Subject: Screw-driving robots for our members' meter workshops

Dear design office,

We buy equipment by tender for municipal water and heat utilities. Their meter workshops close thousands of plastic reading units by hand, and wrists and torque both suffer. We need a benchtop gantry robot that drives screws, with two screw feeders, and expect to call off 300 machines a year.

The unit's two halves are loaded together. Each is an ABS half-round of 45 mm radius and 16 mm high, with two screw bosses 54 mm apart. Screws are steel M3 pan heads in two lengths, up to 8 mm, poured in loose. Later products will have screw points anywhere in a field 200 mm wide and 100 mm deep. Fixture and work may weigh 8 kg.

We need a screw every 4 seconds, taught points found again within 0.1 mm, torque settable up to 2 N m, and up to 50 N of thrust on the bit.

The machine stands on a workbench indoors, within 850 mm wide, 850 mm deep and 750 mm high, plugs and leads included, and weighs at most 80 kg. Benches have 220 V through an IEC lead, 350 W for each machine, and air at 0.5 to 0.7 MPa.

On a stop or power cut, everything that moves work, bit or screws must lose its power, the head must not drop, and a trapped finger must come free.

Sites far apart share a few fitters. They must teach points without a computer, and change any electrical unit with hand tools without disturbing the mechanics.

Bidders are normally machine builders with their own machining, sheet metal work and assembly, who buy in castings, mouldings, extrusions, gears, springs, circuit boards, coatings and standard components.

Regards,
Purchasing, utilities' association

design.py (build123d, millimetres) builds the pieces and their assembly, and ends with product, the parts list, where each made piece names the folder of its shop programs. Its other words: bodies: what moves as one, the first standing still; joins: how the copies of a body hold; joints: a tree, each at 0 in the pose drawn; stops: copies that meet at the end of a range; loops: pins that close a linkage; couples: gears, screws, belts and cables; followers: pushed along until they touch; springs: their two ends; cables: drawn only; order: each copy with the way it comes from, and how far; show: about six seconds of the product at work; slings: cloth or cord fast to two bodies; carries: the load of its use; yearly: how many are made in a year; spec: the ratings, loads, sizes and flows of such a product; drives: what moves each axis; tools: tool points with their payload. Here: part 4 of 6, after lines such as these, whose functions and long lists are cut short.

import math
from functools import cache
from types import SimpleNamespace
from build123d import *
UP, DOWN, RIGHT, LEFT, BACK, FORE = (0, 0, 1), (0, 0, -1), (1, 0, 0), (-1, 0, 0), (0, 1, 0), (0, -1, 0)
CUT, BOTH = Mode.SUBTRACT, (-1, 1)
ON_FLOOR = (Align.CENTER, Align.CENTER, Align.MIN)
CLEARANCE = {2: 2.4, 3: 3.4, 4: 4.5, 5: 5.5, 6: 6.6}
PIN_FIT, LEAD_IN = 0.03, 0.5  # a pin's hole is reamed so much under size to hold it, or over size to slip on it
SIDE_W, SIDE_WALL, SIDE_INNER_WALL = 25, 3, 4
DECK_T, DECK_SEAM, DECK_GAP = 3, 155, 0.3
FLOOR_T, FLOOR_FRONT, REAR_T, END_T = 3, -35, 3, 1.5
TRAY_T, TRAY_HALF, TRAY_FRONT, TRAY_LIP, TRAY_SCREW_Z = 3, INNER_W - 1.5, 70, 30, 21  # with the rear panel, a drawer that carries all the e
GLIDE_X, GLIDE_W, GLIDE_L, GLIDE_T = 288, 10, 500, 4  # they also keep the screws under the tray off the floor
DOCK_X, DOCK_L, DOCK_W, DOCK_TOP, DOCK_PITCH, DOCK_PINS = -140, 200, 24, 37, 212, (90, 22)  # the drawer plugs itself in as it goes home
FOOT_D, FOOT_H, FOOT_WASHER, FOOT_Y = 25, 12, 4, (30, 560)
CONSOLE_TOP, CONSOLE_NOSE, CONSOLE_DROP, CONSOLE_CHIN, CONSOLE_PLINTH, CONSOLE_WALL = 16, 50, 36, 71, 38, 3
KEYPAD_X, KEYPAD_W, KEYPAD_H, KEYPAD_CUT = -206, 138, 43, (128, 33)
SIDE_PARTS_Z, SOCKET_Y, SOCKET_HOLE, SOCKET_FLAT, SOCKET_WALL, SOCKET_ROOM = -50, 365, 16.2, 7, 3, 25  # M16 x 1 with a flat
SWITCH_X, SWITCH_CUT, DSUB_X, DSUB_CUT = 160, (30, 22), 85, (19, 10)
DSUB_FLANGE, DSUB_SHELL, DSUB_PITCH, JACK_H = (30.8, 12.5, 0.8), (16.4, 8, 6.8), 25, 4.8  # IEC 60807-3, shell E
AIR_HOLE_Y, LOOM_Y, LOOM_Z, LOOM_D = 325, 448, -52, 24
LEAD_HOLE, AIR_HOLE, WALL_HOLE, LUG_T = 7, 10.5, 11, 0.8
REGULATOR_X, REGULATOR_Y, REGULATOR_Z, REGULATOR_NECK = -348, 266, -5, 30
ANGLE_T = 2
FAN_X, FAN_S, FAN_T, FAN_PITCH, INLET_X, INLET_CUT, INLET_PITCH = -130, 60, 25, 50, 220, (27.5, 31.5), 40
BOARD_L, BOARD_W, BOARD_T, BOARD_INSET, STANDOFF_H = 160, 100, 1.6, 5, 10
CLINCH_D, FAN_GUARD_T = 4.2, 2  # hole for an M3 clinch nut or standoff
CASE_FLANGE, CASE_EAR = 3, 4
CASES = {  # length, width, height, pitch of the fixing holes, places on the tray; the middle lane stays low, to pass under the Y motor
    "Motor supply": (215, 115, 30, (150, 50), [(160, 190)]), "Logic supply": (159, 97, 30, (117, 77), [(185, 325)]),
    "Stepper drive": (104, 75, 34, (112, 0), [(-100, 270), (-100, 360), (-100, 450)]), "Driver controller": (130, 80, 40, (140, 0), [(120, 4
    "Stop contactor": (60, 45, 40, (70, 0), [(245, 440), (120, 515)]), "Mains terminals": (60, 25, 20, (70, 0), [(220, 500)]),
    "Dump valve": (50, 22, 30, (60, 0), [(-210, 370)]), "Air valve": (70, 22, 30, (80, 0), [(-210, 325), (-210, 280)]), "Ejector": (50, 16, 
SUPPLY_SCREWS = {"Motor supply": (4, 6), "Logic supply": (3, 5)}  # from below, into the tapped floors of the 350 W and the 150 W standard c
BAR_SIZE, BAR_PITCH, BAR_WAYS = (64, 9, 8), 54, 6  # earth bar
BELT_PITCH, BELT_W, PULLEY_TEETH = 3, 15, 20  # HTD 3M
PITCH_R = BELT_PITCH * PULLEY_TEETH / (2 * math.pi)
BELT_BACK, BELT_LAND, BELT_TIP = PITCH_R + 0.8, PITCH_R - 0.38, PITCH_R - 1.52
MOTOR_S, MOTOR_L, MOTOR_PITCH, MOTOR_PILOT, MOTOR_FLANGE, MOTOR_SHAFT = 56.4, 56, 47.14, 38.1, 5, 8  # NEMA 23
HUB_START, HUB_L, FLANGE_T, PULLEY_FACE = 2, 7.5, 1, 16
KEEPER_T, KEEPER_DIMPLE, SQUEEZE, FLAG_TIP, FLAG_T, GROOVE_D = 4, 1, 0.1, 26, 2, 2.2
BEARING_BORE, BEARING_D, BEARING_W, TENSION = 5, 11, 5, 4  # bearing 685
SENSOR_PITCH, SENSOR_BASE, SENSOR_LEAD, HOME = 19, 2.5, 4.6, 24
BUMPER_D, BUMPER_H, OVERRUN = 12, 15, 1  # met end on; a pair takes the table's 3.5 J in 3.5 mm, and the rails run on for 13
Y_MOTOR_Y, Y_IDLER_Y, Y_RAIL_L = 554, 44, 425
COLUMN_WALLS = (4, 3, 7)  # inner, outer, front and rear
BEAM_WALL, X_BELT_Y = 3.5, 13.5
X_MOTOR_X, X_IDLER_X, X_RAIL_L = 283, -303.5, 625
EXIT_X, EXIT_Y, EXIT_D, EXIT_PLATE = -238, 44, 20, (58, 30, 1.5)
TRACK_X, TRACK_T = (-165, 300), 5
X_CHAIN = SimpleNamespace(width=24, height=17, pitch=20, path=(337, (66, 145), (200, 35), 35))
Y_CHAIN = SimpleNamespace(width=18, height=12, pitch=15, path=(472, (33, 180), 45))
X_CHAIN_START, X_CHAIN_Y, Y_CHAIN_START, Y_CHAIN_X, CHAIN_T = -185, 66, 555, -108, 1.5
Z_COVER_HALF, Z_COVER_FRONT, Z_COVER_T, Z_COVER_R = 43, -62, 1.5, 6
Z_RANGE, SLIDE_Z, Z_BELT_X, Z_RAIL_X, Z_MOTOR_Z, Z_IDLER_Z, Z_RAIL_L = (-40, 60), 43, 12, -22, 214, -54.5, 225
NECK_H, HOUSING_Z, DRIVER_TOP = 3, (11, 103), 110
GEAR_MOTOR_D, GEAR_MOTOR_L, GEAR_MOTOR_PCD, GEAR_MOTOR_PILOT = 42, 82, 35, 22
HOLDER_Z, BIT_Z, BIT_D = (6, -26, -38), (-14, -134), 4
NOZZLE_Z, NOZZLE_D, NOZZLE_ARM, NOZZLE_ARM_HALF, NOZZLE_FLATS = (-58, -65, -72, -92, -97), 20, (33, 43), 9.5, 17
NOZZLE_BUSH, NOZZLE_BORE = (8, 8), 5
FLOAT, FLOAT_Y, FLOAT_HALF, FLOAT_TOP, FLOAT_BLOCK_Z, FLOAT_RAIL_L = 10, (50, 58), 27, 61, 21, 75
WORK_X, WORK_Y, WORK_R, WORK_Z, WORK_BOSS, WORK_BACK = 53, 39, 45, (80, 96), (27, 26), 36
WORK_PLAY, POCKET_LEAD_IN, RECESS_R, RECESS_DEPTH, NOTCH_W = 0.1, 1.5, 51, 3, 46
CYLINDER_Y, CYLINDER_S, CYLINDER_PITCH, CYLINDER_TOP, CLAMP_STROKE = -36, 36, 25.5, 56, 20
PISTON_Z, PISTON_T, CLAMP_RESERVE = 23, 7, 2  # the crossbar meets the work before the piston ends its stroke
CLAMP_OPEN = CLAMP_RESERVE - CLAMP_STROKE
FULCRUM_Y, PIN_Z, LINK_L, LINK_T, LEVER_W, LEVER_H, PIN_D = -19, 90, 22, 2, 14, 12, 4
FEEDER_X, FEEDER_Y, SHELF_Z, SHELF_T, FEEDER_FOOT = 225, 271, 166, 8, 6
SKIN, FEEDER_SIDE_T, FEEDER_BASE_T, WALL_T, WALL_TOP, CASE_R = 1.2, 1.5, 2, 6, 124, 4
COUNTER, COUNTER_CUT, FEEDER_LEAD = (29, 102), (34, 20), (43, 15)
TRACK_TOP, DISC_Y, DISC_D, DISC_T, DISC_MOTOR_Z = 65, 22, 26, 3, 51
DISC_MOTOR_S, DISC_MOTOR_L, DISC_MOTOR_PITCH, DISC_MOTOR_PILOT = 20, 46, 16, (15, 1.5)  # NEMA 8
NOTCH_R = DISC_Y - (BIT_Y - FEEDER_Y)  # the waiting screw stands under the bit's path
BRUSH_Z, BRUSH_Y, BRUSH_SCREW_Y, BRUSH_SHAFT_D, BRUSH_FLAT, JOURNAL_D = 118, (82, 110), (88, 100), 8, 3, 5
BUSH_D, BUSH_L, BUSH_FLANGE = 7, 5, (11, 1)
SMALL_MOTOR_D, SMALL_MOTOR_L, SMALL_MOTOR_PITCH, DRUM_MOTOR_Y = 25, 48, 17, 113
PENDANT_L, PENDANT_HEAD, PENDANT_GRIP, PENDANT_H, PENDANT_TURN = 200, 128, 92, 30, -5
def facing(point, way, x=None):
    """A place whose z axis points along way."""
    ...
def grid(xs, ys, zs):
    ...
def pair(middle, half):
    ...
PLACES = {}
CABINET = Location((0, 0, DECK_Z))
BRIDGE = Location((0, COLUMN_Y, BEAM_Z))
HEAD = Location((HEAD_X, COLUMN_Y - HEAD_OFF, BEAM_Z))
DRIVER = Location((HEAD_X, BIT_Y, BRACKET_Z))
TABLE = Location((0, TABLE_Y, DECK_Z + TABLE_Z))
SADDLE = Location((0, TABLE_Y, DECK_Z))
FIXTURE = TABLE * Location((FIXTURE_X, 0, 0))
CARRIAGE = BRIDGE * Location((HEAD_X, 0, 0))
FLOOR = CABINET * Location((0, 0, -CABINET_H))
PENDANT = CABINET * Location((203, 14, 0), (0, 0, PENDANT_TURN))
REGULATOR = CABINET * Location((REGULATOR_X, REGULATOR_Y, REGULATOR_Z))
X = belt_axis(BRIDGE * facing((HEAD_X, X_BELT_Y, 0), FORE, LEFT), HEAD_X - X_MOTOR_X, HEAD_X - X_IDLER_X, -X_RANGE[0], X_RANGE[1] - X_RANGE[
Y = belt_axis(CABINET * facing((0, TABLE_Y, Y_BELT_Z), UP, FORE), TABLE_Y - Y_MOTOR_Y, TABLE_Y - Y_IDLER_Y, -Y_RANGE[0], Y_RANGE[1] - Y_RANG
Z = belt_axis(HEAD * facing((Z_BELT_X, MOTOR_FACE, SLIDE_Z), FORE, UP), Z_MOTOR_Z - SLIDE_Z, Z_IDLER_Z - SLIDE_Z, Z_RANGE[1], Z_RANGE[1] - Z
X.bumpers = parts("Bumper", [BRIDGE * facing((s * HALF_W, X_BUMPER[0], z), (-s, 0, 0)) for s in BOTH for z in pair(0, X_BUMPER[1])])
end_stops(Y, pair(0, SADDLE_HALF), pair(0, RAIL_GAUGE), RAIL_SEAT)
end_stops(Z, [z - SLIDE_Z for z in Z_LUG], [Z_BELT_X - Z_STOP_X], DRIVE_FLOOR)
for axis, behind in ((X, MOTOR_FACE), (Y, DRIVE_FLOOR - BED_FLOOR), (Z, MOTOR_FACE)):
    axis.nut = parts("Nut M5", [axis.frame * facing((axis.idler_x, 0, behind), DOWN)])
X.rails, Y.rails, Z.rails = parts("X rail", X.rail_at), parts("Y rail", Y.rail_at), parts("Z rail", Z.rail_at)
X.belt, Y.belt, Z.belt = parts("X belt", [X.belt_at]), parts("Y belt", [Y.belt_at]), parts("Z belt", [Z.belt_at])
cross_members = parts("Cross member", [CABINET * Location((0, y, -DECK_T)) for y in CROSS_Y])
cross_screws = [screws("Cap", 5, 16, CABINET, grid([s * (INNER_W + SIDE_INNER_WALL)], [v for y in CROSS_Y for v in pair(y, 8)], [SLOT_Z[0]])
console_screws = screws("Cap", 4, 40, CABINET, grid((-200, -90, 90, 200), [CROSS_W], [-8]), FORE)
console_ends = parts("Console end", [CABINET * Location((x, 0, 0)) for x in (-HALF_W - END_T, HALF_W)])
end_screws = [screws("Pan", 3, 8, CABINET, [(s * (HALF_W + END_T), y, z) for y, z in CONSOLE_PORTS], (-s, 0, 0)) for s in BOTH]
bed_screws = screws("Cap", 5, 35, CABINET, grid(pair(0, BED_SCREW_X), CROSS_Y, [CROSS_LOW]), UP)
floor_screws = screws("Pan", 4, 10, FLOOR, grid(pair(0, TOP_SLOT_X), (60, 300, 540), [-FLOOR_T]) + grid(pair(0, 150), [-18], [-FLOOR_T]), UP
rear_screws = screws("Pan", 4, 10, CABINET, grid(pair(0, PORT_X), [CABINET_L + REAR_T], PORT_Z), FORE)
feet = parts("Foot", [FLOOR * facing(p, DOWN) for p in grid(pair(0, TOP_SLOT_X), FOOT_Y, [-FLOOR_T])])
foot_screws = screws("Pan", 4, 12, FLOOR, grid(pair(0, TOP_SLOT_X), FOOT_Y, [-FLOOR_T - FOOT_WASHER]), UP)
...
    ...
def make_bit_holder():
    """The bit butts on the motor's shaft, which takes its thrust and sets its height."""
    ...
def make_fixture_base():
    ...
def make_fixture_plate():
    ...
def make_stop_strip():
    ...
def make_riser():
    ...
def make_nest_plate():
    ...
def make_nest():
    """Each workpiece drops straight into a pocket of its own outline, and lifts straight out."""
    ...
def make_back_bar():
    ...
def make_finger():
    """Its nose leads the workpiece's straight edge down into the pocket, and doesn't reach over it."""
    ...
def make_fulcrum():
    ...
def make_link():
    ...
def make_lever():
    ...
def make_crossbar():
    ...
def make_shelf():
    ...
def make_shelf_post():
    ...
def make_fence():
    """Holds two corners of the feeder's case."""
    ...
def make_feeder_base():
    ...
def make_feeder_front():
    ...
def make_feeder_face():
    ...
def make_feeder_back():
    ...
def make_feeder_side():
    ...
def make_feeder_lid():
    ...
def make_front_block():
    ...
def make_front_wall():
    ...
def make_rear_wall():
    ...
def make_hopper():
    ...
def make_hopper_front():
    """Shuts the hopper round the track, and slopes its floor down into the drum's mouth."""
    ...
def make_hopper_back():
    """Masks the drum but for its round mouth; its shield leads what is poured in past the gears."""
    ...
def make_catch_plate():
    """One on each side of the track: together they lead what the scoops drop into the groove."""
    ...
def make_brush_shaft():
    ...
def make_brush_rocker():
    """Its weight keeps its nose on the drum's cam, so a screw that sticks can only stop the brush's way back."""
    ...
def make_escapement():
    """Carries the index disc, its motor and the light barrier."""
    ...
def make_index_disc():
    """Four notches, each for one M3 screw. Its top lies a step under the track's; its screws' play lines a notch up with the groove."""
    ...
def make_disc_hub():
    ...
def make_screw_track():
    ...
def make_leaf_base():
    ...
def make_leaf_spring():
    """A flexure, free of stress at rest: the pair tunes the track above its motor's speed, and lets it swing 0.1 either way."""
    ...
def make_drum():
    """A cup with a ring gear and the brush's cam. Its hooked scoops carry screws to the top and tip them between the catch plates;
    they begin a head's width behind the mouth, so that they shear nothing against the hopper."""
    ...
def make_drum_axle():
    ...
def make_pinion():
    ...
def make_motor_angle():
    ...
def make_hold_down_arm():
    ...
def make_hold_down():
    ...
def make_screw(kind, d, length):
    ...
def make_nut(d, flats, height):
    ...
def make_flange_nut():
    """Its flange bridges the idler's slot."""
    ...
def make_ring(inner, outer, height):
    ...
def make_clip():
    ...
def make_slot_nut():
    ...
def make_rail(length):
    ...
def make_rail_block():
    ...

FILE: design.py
@cache
def make_stepper():
    with BuildPart() as motor:
        block(pair(0, MOTOR_S / 2), pair(0, MOTOR_S / 2), (-MOTOR_L, 0))
        chamfer(motor.edges().filter_by(Axis.Z), 2)
        for x, y, z in grid(pair(0, MOTOR_PITCH / 2), pair(0, MOTOR_PITCH / 2), [0]):
            block((x - math.copysign(4.8, x), 2 * x), (y - math.copysign(4.8, y), 2 * y), (-MOTOR_L, -MOTOR_FLANGE), CUT)
            rod(5.1, (x, y, 0), DOWN, MOTOR_FLANGE, CUT)
        rod(MOTOR_PILOT, (0, 0, 0), UP, 1.6)
        rod(MOTOR_SHAFT + 0.1, (0, 0, 1.6), DOWN, 52, CUT)
        rod(30.6, (0, 0, -11), DOWN, 32, CUT)
    return motor.part


def shaft_with_flat(d, length, flat_from):
    rod(d, (0, 0, -4), UP, length + 4)
    block(pair(0, d), (d / 2 - 0.5, d), (flat_from, length), CUT)


@cache
def make_stepper_shaft():
    with BuildPart() as shaft:
        shaft_with_flat(MOTOR_SHAFT, 21, 3)
        rod(MOTOR_SHAFT, (0, 0, 0), DOWN, 50)
        rod(30, (0, 0, -11.2), DOWN, 31.6)
    return shaft.part


@cache
def make_pulley():
    with BuildPart() as pulley:
        with BuildSketch(Plane.XY.offset(HUB_L + FLANGE_T)):
            Circle(BELT_LAND - 0.05)
            with PolarLocations(BELT_LAND - 0.15, PULLEY_TEETH):
                Circle(GROOVE_D / 2, mode=CUT)
        extrude(amount=PULLEY_FACE)
        rod(15, (0, 0, 0), UP, HUB_L)
        for z in (HUB_L, HUB_L + FLANGE_T + PULLEY_FACE):
            rod(23, (0, 0, z), UP, FLANGE_T)
        rod(MOTOR_SHAFT, (0, 0, 0), UP, 30, CUT)
        rod(4, (0, 0, HUB_L / 2), BACK, 8, CUT)
    return pulley.part


@cache
def make_idler():
    """The pulley's teeth between two flanges, with a seat for a bearing in each end."""
    with BuildPart() as idler:
        with BuildSketch():
            Circle(BELT_LAND - 0.05)
            with PolarLocations(BELT_LAND - 0.15, PULLEY_TEETH):
                Circle(GROOVE_D / 2, mode=CUT)
        extrude(amount=PULLEY_FACE / 2, both=True)
        for s in BOTH:
            rod(23, (0, 0, s * PULLEY_FACE / 2), (0, 0, s), FLANGE_T)
            rod(13, (0, 0, s * BELT_W / 2), (0, 0, s), BELT_W, CUT)
            rod(BEARING_D - 0.01, (0, 0, s * BELT_W / 2), (0, 0, -s), BEARING_W, CUT)
        Cylinder(4.75, BELT_W, mode=CUT)
    return idler.part


@cache
def make_belt(span):
    """Round the motor's pulley at the origin and the idler at x = span."""
    def spot(s, r):
        s %= 2 * (span + math.pi * PITCH_R)
        for side, centre, start in ((1, span, 0), (-1, 0, span)):
            if s < span:
                return start + side * s, side * r
            if (s := s - span) < math.pi * PITCH_R:
                return centre + side * r * math.sin(s / PITCH_R), side * r * math.cos(s / PITCH_R)
            s -= math.pi * PITCH_R
        return 0, r
    tooth = ((-0.87, BELT_LAND), (-0.4, BELT_TIP), (0.4, BELT_TIP), (0.87, BELT_LAND))
    with BuildPart() as belt:
        with BuildSketch():
            with Locations((span / 2, 0)):
                SlotCenterToCenter(span, 2 * BELT_BACK)
            outline([spot(k * BELT_PITCH + u, r) for k in range(round(2 * span / BELT_PITCH) + PULLEY_TEETH) for u, r in tooth], CUT)
        extrude(amount=BELT_W / 2, both=True)
    return belt.part


@cache
def make_home_sensor():
    with BuildPart() as sensor:
        block(pair(0, 12.5), pair(0, 4), (0, SENSOR_BASE))
        block(pair(0, 3), pair(0, 6.5), (0, 12))
        block(pair(0, 3), pair(0, 2.5), (4, 12), CUT)
        for x in pair(0, SENSOR_PITCH / 2):
            rod(3.3, (x, 0, 0), UP, SENSOR_BASE, CUT)
    return sensor.part


@cache
def make_bumper():
    with BuildPart() as bumper:
        rod(BUMPER_D, (0, 0, 0), UP, BUMPER_H)
        rod(4, (0, 0, 0), DOWN, 8)
    return bumper.part


@cache
def make_foot(d, height, washer, screw):
    return turned([(CLEARANCE[screw] / 2, 0), (d / 2, 0), (0.42 * d, height), (screw + 0.4, height), (screw + 0.4, washer), (CLEARANCE[screw] / 2, washer)])


def chain_line(chain):
    """The middle line of a drag chain, from its fixed end: straights, and arcs (radius, degrees)."""
    with BuildLine() as line:
        point, way = Vector(0, chain.height / 2), Vector(1, 0)
        for leg in chain.path:
            edge = JernArc(point, way, *leg) if isinstance(leg, tuple) else Line(point, point + way * leg)
            point, way = edge @ 1, edge % 1
    return line.wire()


def drag_chain(chain):
    line, half = chain_line(chain), chain.height / 2
    count = round(line.length / chain.pitch)
    pins = [line @ (k / count) for k in range(count + 1)]
    spots = [Location((a + b) / 2, math.degrees(math.atan2((b - a).Y, (b - a).X))) for a, b in zip(pins, pins[1:])]
    reach = line.length / count / 2
    with BuildSketch() as cheek:
        with Locations(*spots):
            Polygon((-reach - 0.4, -half), (reach + 0.4, -half), (reach + 0.4, 0), (reach - 3, half), (3 - reach, half), (-reach - 0.4, 0), align=None)
        with Locations(*pins[1:-1]):
            Circle(half - 2)
    with BuildSketch() as bars:
        with Locations(*spots):
            with GridLocations(1, chain.height - CHAIN_T - 0.4, 1, 2):
                Rectangle(reach, CHAIN_T - 0.1)
    with BuildPart() as links:
        for y in (-chain.width / 2, chain.width / 2 - CHAIN_T):
            extrude(Plane.XZ.offset(y) * cheek.sketch, CHAIN_T, dir=FORE)
        extrude(Plane.XZ * bars.sketch, chain.width / 2 - 0.5, both=True)
    return links.part


@cache
def make_x_chain():
    return drag_chain(X_CHAIN)


@cache
def make_y_chain():
    return drag_chain(Y_CHAIN)


@cache
def make_x_chain_foot():
    half = X_CHAIN.width / 2
    with BuildPart() as foot:
        block((-15, 18), pair(0, half + 2), (-TRACK_T, 0))
        for s in BOTH:
            block((0, 18), (s * half, s * (half + 2)), (0, X_CHAIN.height - 3))
        holes(foot, X_CHAIN_AT, clear=[x_foot_screws])
    return foot.part


@cache
def make_x_chain_holder():
    half = X_CHAIN.height / 2 + 0.6
    with BuildPart() as holder:
        block((-13, 16), (-half - 2, 20), (0, 2))
        for s in BOTH:
            block((0, 16), (s * half, s * (half + 2)), (0, X_CHAIN.width + 2))
        holes(holder, X_HOLDER, clear=[x_holder_screws], room=1)
    return holder.part


@cache
def make_y_chain_bracket():
    """Two cheeks that snap on the end link, and an ear."""
    half = Y_CHAIN.width / 2
    with BuildPart() as bracket:
        block((-6, 14), (-19, -half), (0, 2))
        block((-6, 14), pair(0, half + 2), (0, Y_CHAIN.height + 1.5))
        block((-6, 14), pair(0, half), (0, Y_CHAIN.height), CUT)
        holes(bracket, Y_CHAIN_AT, clear=[y_foot_screws], room=1)
    return bracket.part


@cache
def make_case(name):
    """A bought electrical or air unit, with its terminals along the front."""
    l, w, h, pitch = CASES[name][:4]
    with BuildPart() as case:
        block(pair(0, l / 2), pair(0, w / 2), (0, h))
        if w > 40:
            block(pair(0, l / 2 - 8), (-w / 2, 12 - w / 2), (h - 12, h), CUT)
            with Locations((0, 8, h)):
                with GridLocations(10, 1, int(l // 10) - 2, 1):
                    Box(3, w / 2, 2, mode=CUT)
        if name in SUPPLY_SCREWS:
            d = depth = SUPPLY_SCREWS[name][0]
        else:
            d, depth = CLEARANCE[3], CASE_FLANGE
            block(pair(0, pitch[0] / 2 + CASE_EAR), pair(0, 7), (0, CASE_FLANGE))
        for p in case_holes(name):
            rod(d, p, UP, depth, CUT)
    return case.part


@cache
def make_dock(male):
    """One half of the drawer's connector. Two pointed pins lead the plug in before its contacts meet."""
    low = (GLIDE_T + TRAY_T) * male
    with BuildPart() as half:
        block(pair(0, DOCK_L / 2), pair(0, DOCK_W / 2), (0, DOCK_TOP - low))
        block(pair(0, DOCK_PITCH / 2 + 6), pair(0, 7), (0, CASE_FLANGE))
        for s in BOTH:
            rod(CLEARANCE[3], (s * DOCK_PITCH / 2, 0, 0), UP, CASE_FLANGE, CUT)
            if male:
                with Locations(facing((s * DOCK_PINS[0], -DOCK_W / 2, DOCK_PINS[1] - low), FORE)):
                    add(turned([(0, 0), (4, 0), (4, 12), (1, 18), (0, 18)]))
            else:
                rod(8.4, (s * DOCK_PINS[0], DOCK_W / 2, DOCK_PINS[1]), FORE, 20, CUT)
    return half.part


@cache
def make_earth_bar():
    l, w, h = BAR_SIZE
    with BuildPart() as bar:
        block(pair(0, l / 2), pair(0, w / 2), (0, h))
        with Locations((0, 0, h)):
            with GridLocations(7, 1, BAR_WAYS, 1):
                Cylinder(2.7, 3, align=ON_FLOOR)
        for x in pair(0, BAR_PITCH / 2):
            rod(CLEARANCE[4], (x, 0, 0), UP, h, CUT)
    return bar.part


@cache
def make_glide():
    with BuildPart() as strip:
        block(pair(0, GLIDE_W / 2), (0, GLIDE_L), (0, GLIDE_T))
    return strip.part


@cache
def make_clinch_nut():
    return turned([(1.5, -0.9), (CLINCH_D / 2, -0.9), (CLINCH_D / 2, 0), (3.15, 0), (3.15, 1.5), (1.5, 1.5)])


@cache
def make_fan_guard():
    with BuildPart() as guard:
        with BuildSketch(Plane.XY.offset(FAN_T)):
            RectangleRounded(FAN_S, FAN_S, 4)
            for r in (28, 21.5, 15):
                Circle(r, mode=CUT)
                Circle(r - 5)
            Rectangle(FAN_S, 2)
            Rectangle(2, FAN_S)
            with GridLocations(FAN_PITCH, FAN_PITCH, 2, 2):
                Circle(2.25, mode=CUT)
        extrude(amount=FAN_GUARD_T)
    return guard.part


@cache
def make_fan():
    with BuildPart() as fan:
        with BuildSketch():
            RectangleRounded(FAN_S, FAN_S, 4)
            Circle(28.5, mode=CUT)
            with GridLocations(FAN_PITCH, FAN_PITCH, 2, 2):
                Circle(2.25, mode=CUT)
        extrude(amount=FAN_T)
        rod(26, (0, 0, 2), UP, 21)
        with Locations((0, 0, 12.5)):
            with PolarLocations(20.5, 7):
                Box(17, 1.2, 18, rotation=(40, 0, 0))
    return fan.part


@cache
def make_inlet():
    with BuildPart() as inlet:
        with BuildSketch():
            RectangleRounded(48, 35, 4)
            with GridLocations(INLET_PITCH, 1, 2, 1):
                Circle(1.7, mode=CUT)
        extrude(amount=3)
        block(pair(0, 13), pair(0, 15), (-22, 0))
        block(pair(0, 12), (-14, 3), (-14, 3), CUT)
        for x, y in ((-7, -7), (7, -7), (0, -3)):
            block(pair(x, 1), pair(y, 2), (-14, -1))
    return inlet.part


@cache
def make_rocker(w, h, wall):
    """Snaps into a cut-out of w by h."""
    with BuildPart() as switch:
        block(pair(0, w / 2 + 1), pair(0, h / 2 + 1), (0, 1.5))
        block(pair(0, w / 2 - 0.6), pair(0, h / 2 - 0.6), (-13, 0))
        with BuildSketch(Plane.XZ):
            outline([(2 - w / 2, 1.5), (w / 2 - 2, 1.5), (w / 2 - 2, 2.5), (0, 3), (2 - w / 2, 5.5)])
            for s in BOTH:
                outline([(s * (w / 2 - 1), 0), (s * w / 2, 0), (s * w / 2, -wall), (s * (w / 2 + 0.5), -wall), (s * (w / 2 - 1), -wall - 7)])
        extrude(amount=h / 2 - 2.5, both=True)
        for s in BOTH:
            block((s * (w / 2 - 2.4), s * (w / 2 - 1.2)), pair(0, h / 2), (-wall - 6, 0), CUT)
    return switch.part


@cache
def make_dsub_socket():
    with BuildPart() as socket:
        block(pair(0, DSUB_FLANGE[0] / 2), pair(0, DSUB_FLANGE[1] / 2), (0, DSUB_FLANGE[2]))
        block(pair(0, DSUB_SHELL[0] / 2), pair(0, DSUB_SHELL[1] / 2), (-12, DSUB_SHELL[2]))
        for x in pair(0, DSUB_PITCH / 2):
            rod(3.1, (x, 0, 0), UP, DSUB_FLANGE[2], CUT)
    return socket.part


@cache
def make_jack_post():
    with BuildPart() as post:
        with BuildSketch():
            RegularPolygon(2.4, 6, major_radius=False)
        extrude(amount=JACK_H)
        rod(3, (0, 0, 0), DOWN, 5)
        rod(3, (0, 0, JACK_H), DOWN, 4, CUT)
    return post.part


@cache
def make_thumb_screw():
    return turned([(0, -3), (1.5, -3), (1.5, 18.4), (2.75, 18.4), (2.75, 41), (0, 41)])


@cache
def make_dsub_plug():
    face = DSUB_FLANGE[2] + JACK_H
    with BuildPart() as plug:
        with BuildSketch(Plane.XZ):
            outline([(-16, face), (16, face), (16, 24), (9, 24), (6, 36), (-6, 36), (-9, 24), (-16, 24)])
        extrude(amount=7.5, both=True)
        add(turned([(0, 36), (5.5, 36), (4, 50), (0, 50)]))
        block(pair(0, DSUB_SHELL[0] / 2 + 0.6), pair(0, DSUB_SHELL[1] / 2 + 0.6), (DSUB_FLANGE[2] + 0.3, face))
        block(pair(0, DSUB_SHELL[0] / 2 + 0.1), pair(0, DSUB_SHELL[1] / 2 + 0.1), (0, DSUB_SHELL[2] + 0.2), CUT)
        for x in pair(0, DSUB_PITCH / 2):
            rod(3.2, (x, 0, 0), UP, 24, CUT)
    return plug.part


@cache
def make_round_socket():
    """Goes in from behind its wall, and has its nut outside."""
    with BuildPart() as socket:
        add(turned([(0, -11), (6.5, -11), (6.5, -5.5), (9.5, -5.5), (9.5, -SOCKET_WALL), (8, -SOCKET_WALL), (8, 8.5), (0, 8.5)]))
        block(pair(0, 8), (SOCKET_FLAT - 0.1, 9), (-SOCKET_WALL, 8.5), CUT)
    return socket.part


@cache
def make_round_plug():
    return turned([(8, 2.5), (9.5, 2.5), (9.5, 10), (7, 11), (7, 24), (5, 25), (5, 32), (0, 32), (0, 8.5), (8, 8.5)])


@cache
def make_plug_boot():
    ribs = [(r - 0.25 * k, 34 + 5 * k + z) for k in range(8) for r, z in ((6.8, 0), (6.8, 3.5), (5.8, 3.5), (5.8, 5))]
    return turned([(6.6, 11), (9, 11), (9, 21), (8, 22), (7.6, 34), *ribs, (3.5, 74), (3.5, 32), (4.7, 32), (4.7, 25), (6.6, 24)])


@cache
def make_button():
    return turned([(0, -32), (7, -32), (7, -20), (9.5, -20), (9.5, 0), (11, 0), (11, 0.8), (9.5, 2), (8, 2), (8, 1), (6.5, 1), (6.5, 2), (0, 2)])


@cache
def make_stop_body():
    return turned([(0, -42), (10.5, -42), (10.5, -16), (11, -16), (11, 0), (14.5, 0), (14.5, 8), (11, 13), (0, 13)])


@cache
def make_stop_knob():
    return turned([(0, 13), (12, 13), (19, 17), (19, 23), (17.5, 25.5), (10, 27), (10, 26), (0, 26)])


@cache
def make_stop_badge():
    return turned([(0, 26), (10, 26), (10, 27), (0, 27.6)])


@cache
def make_keypad_bezel():
    w, h = KEYPAD_CUT
    with BuildPart() as bezel:
        with BuildSketch():
            RectangleRounded(KEYPAD_W, KEYPAD_H, 4)
        extrude(amount=2.5)
        chamfer(bezel.edges().group_by(Axis.Z)[-1], 1.2)
        with BuildSketch(Plane.XY.offset(1)):
            RectangleRounded(KEYPAD_W - 6, KEYPAD_H - 6, 2)
        extrude(amount=2, mode=CUT)
        block(pair(0, w / 2 - 3), pair(0, h / 2 - 0.3), (-14, 0))
        with BuildSketch(Plane.XZ):  # snap arms
            for s in BOTH:
                outline([(s * x, z) for x, z in ((w / 2 - 1.4, 0), (w / 2, 0), (w / 2, -CONSOLE_WALL), (w / 2 + 0.5, -CONSOLE_WALL), (w / 2 - 0.4, -12), (w / 2 - 1.4, -12))])
        extrude(amount=8, both=True)
    return bezel.part


@cache
def make_keypad_face():
    with BuildPart() as face:
        with BuildSketch(Plane.XY.offset(1)):
            RectangleRounded(KEYPAD_W - 6, KEYPAD_H - 6, 2)
        extrude(amount=1)
    return face.part


@cache
def make_key(w, h):
    with BuildPart() as key:
        with BuildSketch():
            RectangleRounded(w, h, min(w, h) / 4)
        extrude(amount=0.6)
    return key.part


@cache
def make_keypad_display():
    with BuildPart() as display:
        block((-43, -9), (-5.5, 9.5), (2, 2.3))
    return display.part


@cache
def make_pendant():
    """Wide head with the screen, waisted grip with ribs."""
    head, grip = PENDANT_HEAD / 2, PENDANT_GRIP / 2
    half = [(grip, 0), (grip - 2, 45), (grip - 2, 80), (head, 115), (head, PENDANT_L)]
    with BuildPart() as case:
        with BuildSketch() as face:
            outline(half + [(-x, y) for x, y in half[::-1]])
            fillet([v for v in face.vertices() if v.Y != 45], 9)
        extrude(amount=PENDANT_H)
        fillet(case.edges().group_by(Axis.Z)[-1] + case.edges().group_by(Axis.Z)[0], 4)
        with BuildSketch(Plane.XY.offset(PENDANT_H)):
            patch(pair(0, head - 8), (126, PENDANT_L - 7), r=3)
            outline([(s * x, y) for s in BOTH for x, y in ((grip - 8, 7), (grip - 9, 82), (head - 10, 114), (head - 10, 121))[::s]])
        extrude(amount=-1, mode=CUT)
        for x, y, z in grid(pair(0, grip + 0.5), range(22, 80, 9), [7]):
            rod(6, (x, y, z), UP, 16, CUT)
        with Locations(PENDANT.inverse() * PENDANT_PLUG):
            Box(*DSUB_FLANGE, align=ON_FLOOR)
            Box(*DSUB_SHELL, align=ON_FLOOR)
            with GridLocations(DSUB_PITCH, 1, 2, 1):
                Cylinder(1.5, 12, mode=CUT)
    return case.part


@cache
def make_pendant_screen():
    with BuildPart() as screen:
        block(pair(0, 50), (133, 186), (PENDANT_H - 1, PENDANT_H - 0.4))
    return screen.part


@cache
def make_ferrite():
    return turned([(3, 0), (6, 0), (8, 2), (8, 38), (6, 40), (3, 40)])


@cache
def make_regulator():
    """Square body with a gauge on its outer side and the filter bowl below; the neck is M30 x 1.5."""
    with BuildPart() as body:
        block(pair(0, 20), pair(0, 20), (-40, 0))
        chamfer(body.edges().filter_by(Axis.Z), 3)
        add(turned([(0, -92), (5, -92), (5, -84), (13, -80), (16, -70), (16, -40), (0, -40)]))
        rod(REGULATOR_NECK, (0, 0, 0), UP, 14)
        block((-33, -20), pair(0, 14), (-34, -6))
        for s in BOTH:
            rod(13, (0, s * 20, -20), (0, -s, 0), 9, CUT)  # G1/4
    return body.part


@cache
def make_regulator_knob():
    with BuildPart() as knob:
        add(turned([(0, 14), (14, 14), (14, 20), (13.5, 47), (11, 51), (0, 51)]))
        with Locations((0, 0, 38)):
            with PolarLocations(15.2, 10):
                Cylinder(2.4, 30, mode=CUT)
    return knob.part


@cache
def make_elbow(thread, body, reach):
    """A push-in elbow: threaded stem down z, tube mouth along x."""
    with BuildPart() as elbow:
        rod(thread, (0, 0, 0), DOWN, 8)
        with BuildSketch():
            RegularPolygon(thread / 2 + 2, 6, major_radius=False)
        extrude(amount=5)
        rod(body - 4, (0, 0, 5), UP, 13)
        rod(body, (-body / 2, 0, 18), RIGHT, body / 2 + reach)
        rod(body / 2, (reach, 0, 18), LEFT, reach, CUT)
        rod(thread / 2.5, (0, 0, -8), UP, 26, CUT)
    return elbow.part


@cache
def make_throttle():
    return turned([(1, -4), (2.5, -4), (2.5, 0), (4.5, 0), (4.5, 3), (5.5, 3), (5.5, 13), (4, 13), (4, 18), (4.8, 18), (4.8, 21), (2, 21), (2, 9), (1, 9)])


@cache
def make_bulkhead():
    return turned([(2, -16), (4.4, -16), (4.4, -8), (5, -8), (5, 0), (7, 0), (7, 5), (4.8, 5), (4.8, 11), (5.5, 11), (5.5, 13), (2, 13)])


@cache
def make_grommet(bore, hole, wall, length):
    r = hole / 2
    sleeve = [(r, -length)] if length > wall + 2 else []
    return turned([(bore / 2, 2), (r + 1.5, 2), (r + 1.5, 0), (r, 0), (r, -wall), (r + 0.8, -wall), (r, -wall - 2), *sleeve, (bore / 2, -length)])


@cache
def make_earth_lug():
    with BuildPart() as lug:
        Cylinder(4, LUG_T, align=ON_FLOOR)
        block(pair(0, 1.5), (0, 14), (0, LUG_T))
        rod(4, (0, 6, 2.2), BACK, 8)
        rod(4.3, (0, 0, 0), UP, LUG_T, CUT)
    return lug.part


@cache
def make_gear_motor():
    with BuildPart() as motor:
        rod(GEAR_MOTOR_D, (0, 0, 0), DOWN, GEAR_MOTOR_L)
        rod(GEAR_MOTOR_PILOT, (0, 0, 0), UP, 2)
        add(turned([(20.5, -33), (22, -33), (22, -35), (20.5, -35)]), mode=CUT)
        rod(8.1, (0, 0, 2), DOWN, 6.1, CUT)
        for p in GEAR_MOTOR_HOLES:
            rod(4, p, DOWN, 8, CUT)
    return motor.part


@cache
def make_motor_shaft(d, length):
    with BuildPart() as shaft:
        shaft_with_flat(d, length, 4)
    return shaft.part


@cache
def make_small_motor():
    with BuildPart() as motor:
        rod(SMALL_MOTOR_D, (0, 0, 0), DOWN, 20)
        rod(SMALL_MOTOR_D - 0.6, (0, 0, 0), DOWN, SMALL_MOTOR_L)
        rod(7, (0, 0, 0), UP, 2.5)
        rod(4.1, (0, 0, 2.5), DOWN, 6.6, CUT)
        for x in pair(0, SMALL_MOTOR_PITCH / 2):
            rod(3, (x, 0, 0), DOWN, 5, CUT)
    return motor.part


@cache
def make_bit():
    top, tip = BIT_Z
    with BuildPart() as bit:
        add(turned([(0, top), (BIT_D / 2, top), (BIT_D / 2, tip + 30), (1.6, tip + 27), (1.6, tip + 2.5), (0.4, tip), (0, tip)]))
        block(pair(0, 2), (1.5, 3), (top - 14, top), CUT)
        for x, y, z in grid(BOTH, BOTH, [0]):
            block((0.3 * x, 2 * x), (0.3 * y, 2 * y), (tip, tip + 4), CUT)
    return bit.part


@cache
def make_probe():
    with BuildPart() as probe:
        rod(8, (0, 0, -18.5), UP, 40)
    return probe.part


@cache
def make_cylinder():
    height = CYLINDER_TOP - PLATE_TOP
    with BuildPart() as body:
        with BuildSketch():
            RectangleRounded(CYLINDER_S, CYLINDER_S, 3)
            with Locations(*[(x, s * CYLINDER_S / 2) for x in (-6.5, 0, 6.5) for s in BOTH]):
                Rectangle(2, 3, mode=CUT)
        extrude(amount=height)
        block((-CYLINDER_S / 2 - 3, -CYLINDER_S / 2), (6, 10), (7, 29))  # reed switch
        rod(20, (0, 0, PISTON_Z + CLAMP_OPEN), UP, PISTON_T + CLAMP_STROKE, CUT)
        rod(10.1, (0, 0, 30), UP, 10, CUT)
        for z in (8, 28):
            rod(5, (-CYLINDER_S / 2, 0, z), RIGHT, 5, CUT)
        holes(body, CYLINDER, clear=cylinder_screws)
    return body.part


@cache
def make_cylinder_rod():
    eye = PIN_Z - PLATE_TOP
    with BuildPart() as piston:
        rod(19.9, (0, 0, PISTON_Z), UP, PISTON_T)
        rod(10, (0, 0, 30), UP, eye - 39)
        with BuildSketch(Plane.YZ):
            patch(pair(0, 4), (eye - 9, eye))
            with Locations((0, eye)):
                Circle(4)
                Circle(PIN_D / 2 + 0.02, mode=CUT)
        extrude(amount=3, both=True)
    return piston.part

@cache
def make_workpiece():
    """The customer's half-round housing with two screw bosses."""
    height, back = WORK_Z[1] - WORK_Z[0], WORK_BACK - WORK_PLAY - WORK_Y
    with BuildPart() as work:
        with BuildSketch() as face:
            Circle(WORK_R)
            patch(pair(0, 60), (back, 60), CUT)
            fillet(face.vertices(), 3.5)
        extrude(amount=height)
        offset(amount=-2.5, openings=work.faces().sort_by(Axis.Z)[-1])
        for x in pair(0, WORK_BOSS[0]):
            rod(8, (x, WORK_BOSS[1] - WORK_Y, 0), UP, 12)
            with Locations((x, WORK_BOSS[1] - WORK_Y, 12)):
                CounterSinkHole(1.25, 1.25 + LEAD_IN, 9, 90)
    return work.part


@cache
def make_vibration_motor():
    """Its axis stands upright, so that the eccentric pulls along the track."""
    with BuildPart() as motor:
        block(pair(0, 9), (-26, 4), (0, 2))
        rod(14, (0, -26, 8.5), BACK, 22)
        for x in pair(0, 6):
            rod(3.3, (x, 0, 0), UP, 2, CUT)
    return motor.part


@cache
def make_brush():
    """Its bristles end just over the heads of the screws that hang in the track; the slots set their height."""
    tips = TRACK_TOP + 2.6 - BRUSH_Z
    with BuildPart() as brush:
        block((-BRUSH_FLAT - 2, -BRUSH_FLAT), (tips + 20, 5), BRUSH_Y)
        block((-BRUSH_FLAT - 2, 3), (tips + 16, tips + 22), BRUSH_Y)
        block(pair(0, 2.5), (tips, tips + 16), BRUSH_Y)
        slots(F.brush.at, F.brush_screws, 3, BACK, 2)
    return brush.part


@cache
def make_flanged_bush():
    r, (flange, t) = JOURNAL_D / 2 + 0.01, BUSH_FLANGE
    return turned([(r, t), (flange / 2, t), (flange / 2, 0), (BUSH_D / 2, 0), (BUSH_D / 2, t + LEAD_IN - BUSH_L), (BUSH_D / 2 - 0.3, t - BUSH_L), (r, t - BUSH_L)])


@cache
def make_disc_motor():
    with BuildPart() as motor:
        block(pair(0, DISC_MOTOR_S / 2), pair(0, DISC_MOTOR_S / 2), (8 - DISC_MOTOR_L, 0))
        chamfer(motor.edges().filter_by(Axis.Z), 1)
        rod(DISC_MOTOR_S, (0, 0, 0), DOWN, DISC_MOTOR_L)  # encoder
        rod(DISC_MOTOR_PILOT[0], (0, 0, 0), UP, DISC_MOTOR_PILOT[1])
        rod(4.1, (0, 0, DISC_MOTOR_PILOT[1]), DOWN, 5.6, CUT)
        for p in grid(pair(0, DISC_MOTOR_PITCH / 2), pair(0, DISC_MOTOR_PITCH / 2), [0]):
            rod(2, p, DOWN, 2.5, CUT)
    return motor.part


@cache
def make_feeder_sensor():
    with BuildPart() as sensor:
        block(pair(0, 5), (-5, 4), (0, 7))
        block(pair(0, 3.5), (0, 16), (0, 1.5))
        rod(3.3, (0, NOTCH_R + 2, 0), UP, 1.5, CUT)
    return sensor.part


@cache
def make_counter():
    with BuildPart() as counter:
        with BuildSketch():
            RectangleRounded(46, 32, 2)
        extrude(amount=0.8)
        block(pair(0, COUNTER_CUT[0] / 2 - 0.3), pair(0, COUNTER_CUT[1] / 2 - 0.3), (-7, 0))
        with BuildSketch(Plane.XZ):  # barbs
            for s in BOTH:
                outline([(s * (COUNTER_CUT[0] / 2 + x), z) for x, z in ((-0.5, -SKIN), (0.5, -SKIN), (-0.5, -7))])
        extrude(amount=3, both=True)
    return counter.part


@cache
def make_counter_window():
    with BuildPart() as window:
        block(pair(-1, 15), (1, 13), (0.8, 1.3))
        for x in (-11.5, -4.5, 2.5, 9.5):
            for y in (4.7, 9.3):
                block(pair(x, 2), pair(y, 1.7), (1.1, 1.3), CUT)
    return window.part


if __name__ == "__main__":
    assembly = Compound(children=[
        CABINET * make_right_side(),  # Right side-1
        CABINET * make_left_side(),  # Left side-1
        *[at * make_cross_member() for at in PLACES["Cross member"]],  # Cross member
        CABINET * make_console(),  # Console-1
        *[at * make_console_end() for at in PLACES["Console end"]],  # Console end
        CABINET * make_left_deck(),  # Left deck-1
        CABINET * make_right_deck(),  # Right deck-1
        CABINET * make_middle_deck(),  # Middle deck-1
        FLOOR * make_floor(),  # Floor-1
        FLOOR * make_tray(),  # Tray-1
        CABINET * make_rear_panel(),  # Rear panel-1
        CABINET * make_regulator_bracket(),  # Regulator bracket-1
        BOARD * make_motion_board(),  # Motion board-1
        *[at * make_idler_axle() for at in PLACES["Idler axle"]],  # Idler axle
        *[at * make_belt_clamp() for at in PLACES["Belt clamp"]],  # Belt clamp
        *[at * make_belt_keeper() for at in PLACES["Belt keeper"]],  # Belt keeper
        *[at * make_stop_block() for at in PLACES["Stop block"]],  # Stop block
        CABINET * make_y_bed(),  # Y bed-1
        CABINET * make_y_cover(),  # Y cover-1
        *[at * make_y_end_plate() for at in PLACES["Y end plate"]],  # Y end plate
        MOTOR_PLATE_AT * make_y_motor_plate(),  # Y motor plate-1
        SADDLE * make_y_saddle(),  # Y saddle-1
        TABLE * make_table(),  # Table-1
        RIGHT_COLUMN * make_right_column(),  # Right column-1
        LEFT_COLUMN * make_left_column(),  # Left column-1
        *[at * make_column_cap() for at in PLACES["Column cap"]],  # Column cap
        BRIDGE * make_beam(),  # Beam-1
        BRIDGE * make_x_cover(),  # X cover-1
        *[at * make_cover_block() for at in PLACES["Cover block"]],  # Cover block
        CARRIAGE * make_x_carriage(),  # X carriage-1
        GUARD * make_motor_guard(),  # Motor guard-1
        EXIT * make_cable_plate(),  # Cable plate-1
        TRACK * make_chain_track(),  # Chain track-1
        HEAD * make_z_plate(),  # Z plate-1
        HEAD * make_z_slide(),  # Z slide-1
        *[at * make_upper_post() for at in PLACES["Upper post"]],  # Upper post
        *[at * make_lower_post() for at in PLACES["Lower post"]],  # Lower post
        *[at * make_balance_spring() for at in PLACES["Balance spring"]],  # Balance spring
        FLOAT_ROD * make_float_spring(),  # Float spring-1
        HEAD * make_z_cover(),  # Z cover-1
        HEAD * make_hood(),  # Hood-1
        HEAD * make_hood_side(),  # Hood side-1
        DRIVER * make_float_plate(),  # Float plate-1
        FLOAT_ROD * make_float_rod(),  # Float rod-1
        SPRING_SEAT * make_spring_seat(),  # Spring seat-1
        DRIVER * make_driver_bracket(),  # Driver bracket-1
        DRIVER * make_nozzle_arm(),  # Nozzle arm-1
        NOZZLE * make_nozzle(),  # Nozzle-1
        DRIVER * make_driver_housing(),  # Driver housing-1
        DRIVER * make_driver_flange(),  # Driver flange-1
        DRIVER * make_driver_cap(),  # Driver cap-1
        DRIVER * make_bit_holder(),  # Bit holder-1
        FIXTURE * make_fixture_base(),  # Fixture base-1
        FIXTURE * make_fixture_plate(),  # Fixture plate-1
        FIXTURE * make_stop_strip(),  # Stop strip-1
        *[at * make_riser() for at in PLACES["Riser"]],  # Riser
        FIXTURE * make_nest_plate(),  # Nest plate-1
        FIXTURE * make_nest(),  # Nest-1
        FIXTURE * make_back_bar(),  # Back bar-1
        *[at * make_finger() for at in PLACES["Finger"]],  # Finger
        FULCRUM * make_fulcrum(),  # Fulcrum-1
        *[at * make_link() for at in PLACES["Link"]],  # Link
        LEVER * make_lever(),  # Lever-1
        CROSSBAR * make_crossbar(),  # Crossbar-1
        *[at * make_shelf() for at in PLACES["Shelf"]],  # Shelf
        *[at * make_shelf_post() for at in PLACES["Shelf post"]],  # Shelf post
        *[at * make_fence() for at in PLACES["Fence"]],  # Fence
        *[at * make_feeder_base() for at in PLACES["Feeder base"]],  # Feeder base
        *[at * make_feeder_front() for at in PLACES["Feeder front"]],  # Feeder front
        *[at * make_feeder_face() for at in PLACES["Feeder face"]],  # Feeder face
        *[at * make_feeder_back() for at in PLACES["Feeder back"]],  # Feeder back
        *[at * make_feeder_side() for at in PLACES["Feeder side"]],  # Feeder side
        *[at * make_feeder_lid() for at in PLACES["Feeder lid"]],  # Feeder lid
        *[at * make_front_block() for at in PLACES["Front block"]],  # Front block
        *[at * make_front_wall() for at in PLACES["Front wall"]],  # Front wall
        *[at * make_rear_wall() for at in PLACES["Rear wall"]],  # Rear wall
        *[at * make_hopper() for at in PLACES["Hopper"]],  # Hopper
        *[at * make_hopper_front() for at in PLACES["Hopper front"]],  # Hopper front
        *[at * make_hopper_back() for at in PLACES["Hopper back"]],  # Hopper back
        *[at * make_catch_plate() for at in PLACES["Catch plate"]],  # Catch plate
        *[at * make_brush_shaft() for at in PLACES["Brush shaft"]],  # Brush shaft
        *[at * make_brush_rocker() for at in PLACES["Brush rocker"]],  # Brush rocker
        *[at * make_disc_hub() for at in PLACES["Disc hub"]],  # Disc hub
        *[at * make_escapement() for at in PLACES["Escapement"]],  # Escapement
        *[at * make_index_disc() for at in PLACES["Index disc"]],  # Index disc
        *[at * make_screw_track() for at in PLACES["Screw track"]],  # Screw track
        *[at * make_leaf_base() for at in PLACES["Leaf base"]],  # Leaf base
        *[at * make_leaf_spring() for at in PLACES["Leaf spring"]],  # Leaf spring
        *[at * make_drum() for at in PLACES["Drum"]],  # Drum
        *[at * make_drum_axle() for at in PLACES["Drum axle"]],  # Drum axle
        *[at * make_pinion() for at in PLACES["Pinion"]],  # Pinion
        *[at * make_motor_angle() for at in PLACES["Motor angle"]],  # Motor angle
        *[at * make_hold_down_arm() for at in PLACES["Hold-down arm"]],  # Hold-down arm
        *[at * make_hold_down() for at in PLACES["Hold-down"]],  # Hold-down
        *[at * make_rail(X_RAIL_L) for at in PLACES["X rail"]],  # X rail
        *[at * make_rail(Y_RAIL_L) for at in PLACES["Y rail"]],  # Y rail
        *[at * make_rail(Z_RAIL_L) for at in PLACES["Z rail"]],  # Z rail
        FLOAT_RAIL * make_rail(FLOAT_RAIL_L),  # Float rail-1
        *[at * make_rail_block() for at in PLACES["Rail block"]],  # Rail block
        *[at * make_stepper() for at in PLACES["Stepper"]],  # Stepper
        *[at * make_stepper_shaft() for at in PLACES["Stepper shaft"]],  # Stepper shaft
        *[at * make_pulley() for at in PLACES["Pulley"]],  # Pulley
        *[at * make_idler() for at in PLACES["Idler"]],  # Idler
        X.belt_at * make_belt(X.span),  # X belt-1
        Y.belt_at * make_belt(Y.span),  # Y belt-1
        Z.belt_at * make_belt(Z.span),  # Z belt-1
        *[at * make_ring(BEARING_BORE, 6.9, BEARING_W) for at in PLACES["Idler inner ring"]],  # Idler inner ring
        *[at * make_ring(7, BEARING_D, BEARING_W) for at in PLACES["Idler outer ring"]],  # Idler outer ring
        *[at * make_clip() for at in PLACES["Idler clip"]],  # Idler clip
        *[at * make_home_sensor() for at in PLACES["Home sensor"]],  # Home sensor
        *[at * make_bumper() for at in PLACES["Bumper"]],  # Bumper
        *[at * make_foot(FOOT_D, FOOT_H, FOOT_WASHER, 4) for at in PLACES["Foot"]],  # Foot
        *[at * make_slot_nut() for at in PLACES["Slot nut"]],  # Slot nut
        X_CHAIN_AT * make_x_chain(),  # X chain-1
        X_CHAIN_AT * make_x_chain_foot(),  # X chain foot-1
        X_HOLDER * make_x_chain_holder(),  # X chain holder-1
        Y_CHAIN_AT * make_y_chain(),  # Y chain-1
        Y_CHAIN_AT * make_y_chain_bracket(),  # Y chain foot-1
        Y_HOLDER * make_y_chain_bracket(),  # Y chain holder-1
        *[at * make_case("Motor supply") for at in PLACES["Motor supply"]],  # Motor supply
        *[at * make_case("Logic supply") for at in PLACES["Logic supply"]],  # Logic supply
        *[at * make_case("Stepper drive") for at in PLACES["Stepper drive"]],  # Stepper drive
        *[at * make_case("Driver controller") for at in PLACES["Driver controller"]],  # Driver controller
        *[at * make_case("Stop contactor") for at in PLACES["Stop contactor"]],  # Stop contactor
        *[at * make_case("Mains terminals") for at in PLACES["Mains terminals"]],  # Mains terminals
        *[at * make_case("Air valve") for at in PLACES["Air valve"]],  # Air valve
        *[at * make_case("Dump valve") for at in PLACES["Dump valve"]],  # Dump valve
        *[at * make_case("Ejector") for at in PLACES["Ejector"]],  # Ejector
        *[at * make_ring(3, CLINCH_D, STANDOFF_H) for at in PLACES["Standoff"]],  # Standoff
        *[at * make_clinch_nut() for at in PLACES["Clinch nut"]],  # Clinch nut
        *[at * make_glide() for at in PLACES["Tray glide"]],  # Tray glide
        DRAWER_PLUG * make_dock(True),  # Drawer plug-1
        DRAWER_SOCKET * make_dock(False),  # Drawer socket-1
        FAN * make_fan(),  # Fan-1
        FAN * make_fan_guard(),  # Fan guard-1
        INLET * make_inlet(),  # Mains inlet-1
        SWITCH * make_rocker(*SWITCH_CUT, REAR_T),  # Main switch-1
        DSUB * make_dsub_socket(),  # Pendant socket-1
        *[at * make_dsub_plug() for at in (DSUB, PENDANT_PLUG)],  # Pendant plug
        *[at * make_jack_post() for at in PLACES["Jack post"]],  # Jack post
        *[at * make_thumb_screw() for at in PLACES["Thumb screw"]],  # Thumb screw
        *[at * make_round_socket() for at in PLACES["Round socket"]],  # Round socket
        *[at * make_nut(16, 18, 2) for at in PLACES["Socket nut"]],  # Socket nut
        *[at * make_round_plug() for at in PLACES["Round plug"]],  # Round plug
        DRIVER_SOCKET * make_round_socket(),  # Driver socket-1
        DRIVER_SOCKET * make_round_plug(),  # Driver plug-1
        DRIVER_SOCKET * make_plug_boot(),  # Plug boot-1
        *[at * make_button() for at in PLACES["Button"]],  # Button
        *[at * make_nut(19, 22, 3) for at in PLACES["Button nut"]],  # Button nut
        STOP * make_stop_body(),  # Emergency stop-1
        STOP * make_stop_knob(),  # Stop knob-1
        STOP * make_stop_badge(),  # Stop knob insert-1
        STOP_NUT * make_nut(22, 26, 5),  # Stop nut-1
        KEYPAD * make_keypad_bezel(),  # Keypad-1

        KEYPAD * make_keypad_face(),  # Keypad face-1
        KEYPAD * make_keypad_display(),  # Keypad display-1
        *[at * make_key(11.5, 9) for at in PLACES["Keypad key"]],  # Keypad key
        *[at * make_key(11.5, 9) for at in PLACES["Keypad run key"]],  # Keypad run key
        PENDANT * make_pendant(),  # Pendant-1
        PENDANT * make_pendant_screen(),  # Pendant screen-1
        *[at * make_key(11.5, 6.5) for at in PLACES["Pendant key"]],  # Pendant key
        *[at * make_key(9, 6.5) for at in PLACES["Pendant stop key"]],  # Pendant stop key
        *[at * make_ring(0, 2.5, 0.5) for at in PLACES["Pendant lamp"]],  # Pendant lamp
        FERRITE * make_ferrite(),  # Ferrite-1
        REGULATOR * make_regulator(),  # Air regulator-1
        REGULATOR * make_regulator_knob(),  # Regulator knob-1
        REGULATOR * Location((0, 0, ANGLE_T)) * make_ring(REGULATOR_NECK, 37, 7),  # Regulator nut-1
        *[at * make_elbow(13, 14, 16) for at in PLACES["Air elbow"]],  # Air elbow
        VACUUM_ELBOW * make_elbow(10, 16, 14),  # Vacuum elbow-1
        *[at * make_throttle() for at in PLACES["Throttle fitting"]],  # Throttle fitting
        *[at * make_bulkhead() for at in PLACES["Bulkhead fitting"]],  # Bulkhead fitting
        GROMMET * make_grommet(8, 12, Z_COVER_T, Z_COVER_T + 2),  # Grommet-1
        LOOM_BUSH * make_grommet(21.5, LOOM_D, SIDE_INNER_WALL, SIDE_W),  # Loom grommet-1
        AIR_BUSH * make_grommet(6.4, AIR_HOLE, SIDE_WALL, SIDE_W),  # Air grommet-1
        REED_BUSH * make_grommet(4.2, LEAD_HOLE, DECK_T, DECK_T + 2),  # Deck grommet-1
        *[at * make_grommet(4.2, LEAD_HOLE, SKIN, SKIN + WALL_T) for at in PLACES["Feeder grommet"]],  # Feeder grommet
        *[at * make_grommet(8.6, WALL_HOLE, WALL_T, WALL_T + 2) for at in PLACES["Wall grommet"]],  # Wall grommet
        COLUMN_BUSH * make_grommet(21.5, LOOM_D, COLUMN_WALLS[0], COLUMN_WALLS[0] + 2),  # Column grommet-1
        EXIT_BUSH * make_grommet(16.6, EXIT_D, BEAM_WALL + EXIT_PLATE[2], BEAM_WALL + EXIT_PLATE[2] + 2),  # Beam grommet-1
        HOOD_BUSH * make_grommet(16.6, EXIT_D, Z_COVER_T, Z_COVER_T + 2),  # Hood grommet-1
        SENSOR_BUSH * make_grommet(4.2, LEAD_HOLE, Z_COVER_T, Z_COVER_T + 2),  # Sensor grommet-1
        *[at * make_ring(4.3, 8, LUG_T) for at in PLACES["Earth lock washer"]],  # Earth lock washer
        *[at * make_earth_lug() for at in PLACES["Earth lug"]],  # Earth lug
        *[at * make_nut(4, 7, 3.2) for at in PLACES["Earth nut"]],  # Earth nut
        *[at * make_ring(0, 4, 10) for at in PLACES["Earth stud"]],  # Earth stud
        *[at * make_earth_bar() for at in PLACES["Earth bar"]],  # Earth bar
        GEAR_MOTOR * make_gear_motor(),  # Driver motor-1
        GEAR_MOTOR * make_motor_shaft(8, HOUSING_Z[0] - BIT_Z[0]),  # Driver shaft-1
        DRIVER * make_bit(),  # Bit-1
        DRIVER * Location((0, 0, NOZZLE_Z[-1])) * make_ring(BIT_D + 0.05, *NOZZLE_BUSH),  # Nozzle bush-1
        PROBE * make_probe(),  # Height sensor-1
        PROBE_NUT * make_nut(8, 13, 4),  # Sensor nut-1
        CYLINDER * make_cylinder(),  # Clamp cylinder-1
        CYLINDER * make_cylinder_rod(),  # Cylinder rod-1
        *[at * make_workpiece() for at in PLACES["Workpiece"]],  # Workpiece
        *[at * make_small_motor() for at in PLACES["Feeder motor"]],  # Feeder motor
        *[at * make_motor_shaft(4, 14) for at in PLACES["Feeder motor shaft"]],  # Feeder motor shaft
        *[at * make_vibration_motor() for at in PLACES["Vibration motor"]],  # Vibration motor
        *[at * make_brush() for at in PLACES["Brush"]],  # Brush
        *[at * make_flanged_bush() for at in PLACES["Brush bush"]],  # Brush bush
        *[at * make_disc_motor() for at in PLACES["Disc motor"]],  # Disc motor
        *[at * make_motor_shaft(4, 14) for at in PLACES["Disc motor shaft"]],  # Disc motor shaft
        *[at * make_ring(0, 4, 0.8) for at in PLACES["Counter lamp"]],  # Counter lamp
        *[at * make_feeder_sensor() for at in PLACES["Feeder sensor"]],  # Feeder sensor
        *[at * make_counter() for at in PLACES["Counter"]],  # Counter
        *[at * make_counter_window() for at in PLACES["Counter window"]],  # Counter window
        *[at * make_ring(0, 6, 0.8) for at in PLACES["Counter key"]],  # Counter key
        *[at * make_rocker(19, 13, SKIN) for at in PLACES["Feeder switch"]],  # Feeder switch
        *[at * make_foot(12, FEEDER_FOOT, 3, 3) for at in PLACES["Feeder foot"]],  # Feeder foot
        *[at * make_ring(0, PIN_D, 20) for at in PLACES["Link pin"]],  # Link pin
        ROD_PIN * make_ring(0, PIN_D, LEVER_W),  # Rod pin-1
        *[at * make_flange_nut() for at in PLACES["Nut M5"]],  # Nut M5
        FLOAT_NUT * make_nut(4, 7, 5),  # Float nut-1
        *[at * make_nut(10, 16, 5) for at in (VACUUM_NUT, NOZZLE_NUT)],  # Thin nut
        *[at * make_ring(0, 4, 12) for at in PLACES["Dowel 4x12"]],  # Dowel 4x12
        *[at * make_ring(0, 4, 16) for at in PLACES["Dowel 4x16"]],  # Dowel 4x16
        *[at * make_ring(0, 4, 45) for at in PLACES["Dowel 4x45"]],  # Dowel 4x45
        *[at * make_ring(0, 6, 8) for at in PLACES["Dowel 6x8"]],  # Dowel 6x8
        *[at * make_ring(0, 6, 24) for at in PLACES["Dowel 6x24"]],  # Dowel 6x24
        *[at * make_screw("Cap", 2, 5) for at in PLACES["Cap screw M2x5"]],  # Cap screw M2x5
        *[at * make_screw("Cap", 2, 6) for at in PLACES["Cap screw M2x6"]],  # Cap screw M2x6
        *[at * make_screw("Cap", 3, 6) for at in PLACES["Cap screw M3x6"]],  # Cap screw M3x6
        *[at * make_screw("Cap", 3, 8) for at in PLACES["Cap screw M3x8"]],  # Cap screw M3x8
        *[at * make_screw("Cap", 3, 12) for at in PLACES["Cap screw M3x12"]],  # Cap screw M3x12
        *[at * make_screw("Cap", 4, 10) for at in PLACES["Cap screw M4x10"]],  # Cap screw M4x10
        *[at * make_screw("Cap", 4, 12) for at in PLACES["Cap screw M4x12"]],  # Cap screw M4x12
        *[at * make_screw("Cap", 4, 14) for at in PLACES["Cap screw M4x14"]],  # Cap screw M4x14
        *[at * make_screw("Cap", 4, 16) for at in PLACES["Cap screw M4x16"]],  # Cap screw M4x16
        *[at * make_screw("Cap", 4, 20) for at in PLACES["Cap screw M4x20"]],  # Cap screw M4x20
        *[at * make_screw("Cap", 4, 25) for at in PLACES["Cap screw M4x25"]],  # Cap screw M4x25
        *[at * make_screw("Cap", 4, 35) for at in PLACES["Cap screw M4x35"]],  # Cap screw M4x35
        *[at * make_screw("Cap", 4, 40) for at in PLACES["Cap screw M4x40"]],  # Cap screw M4x40
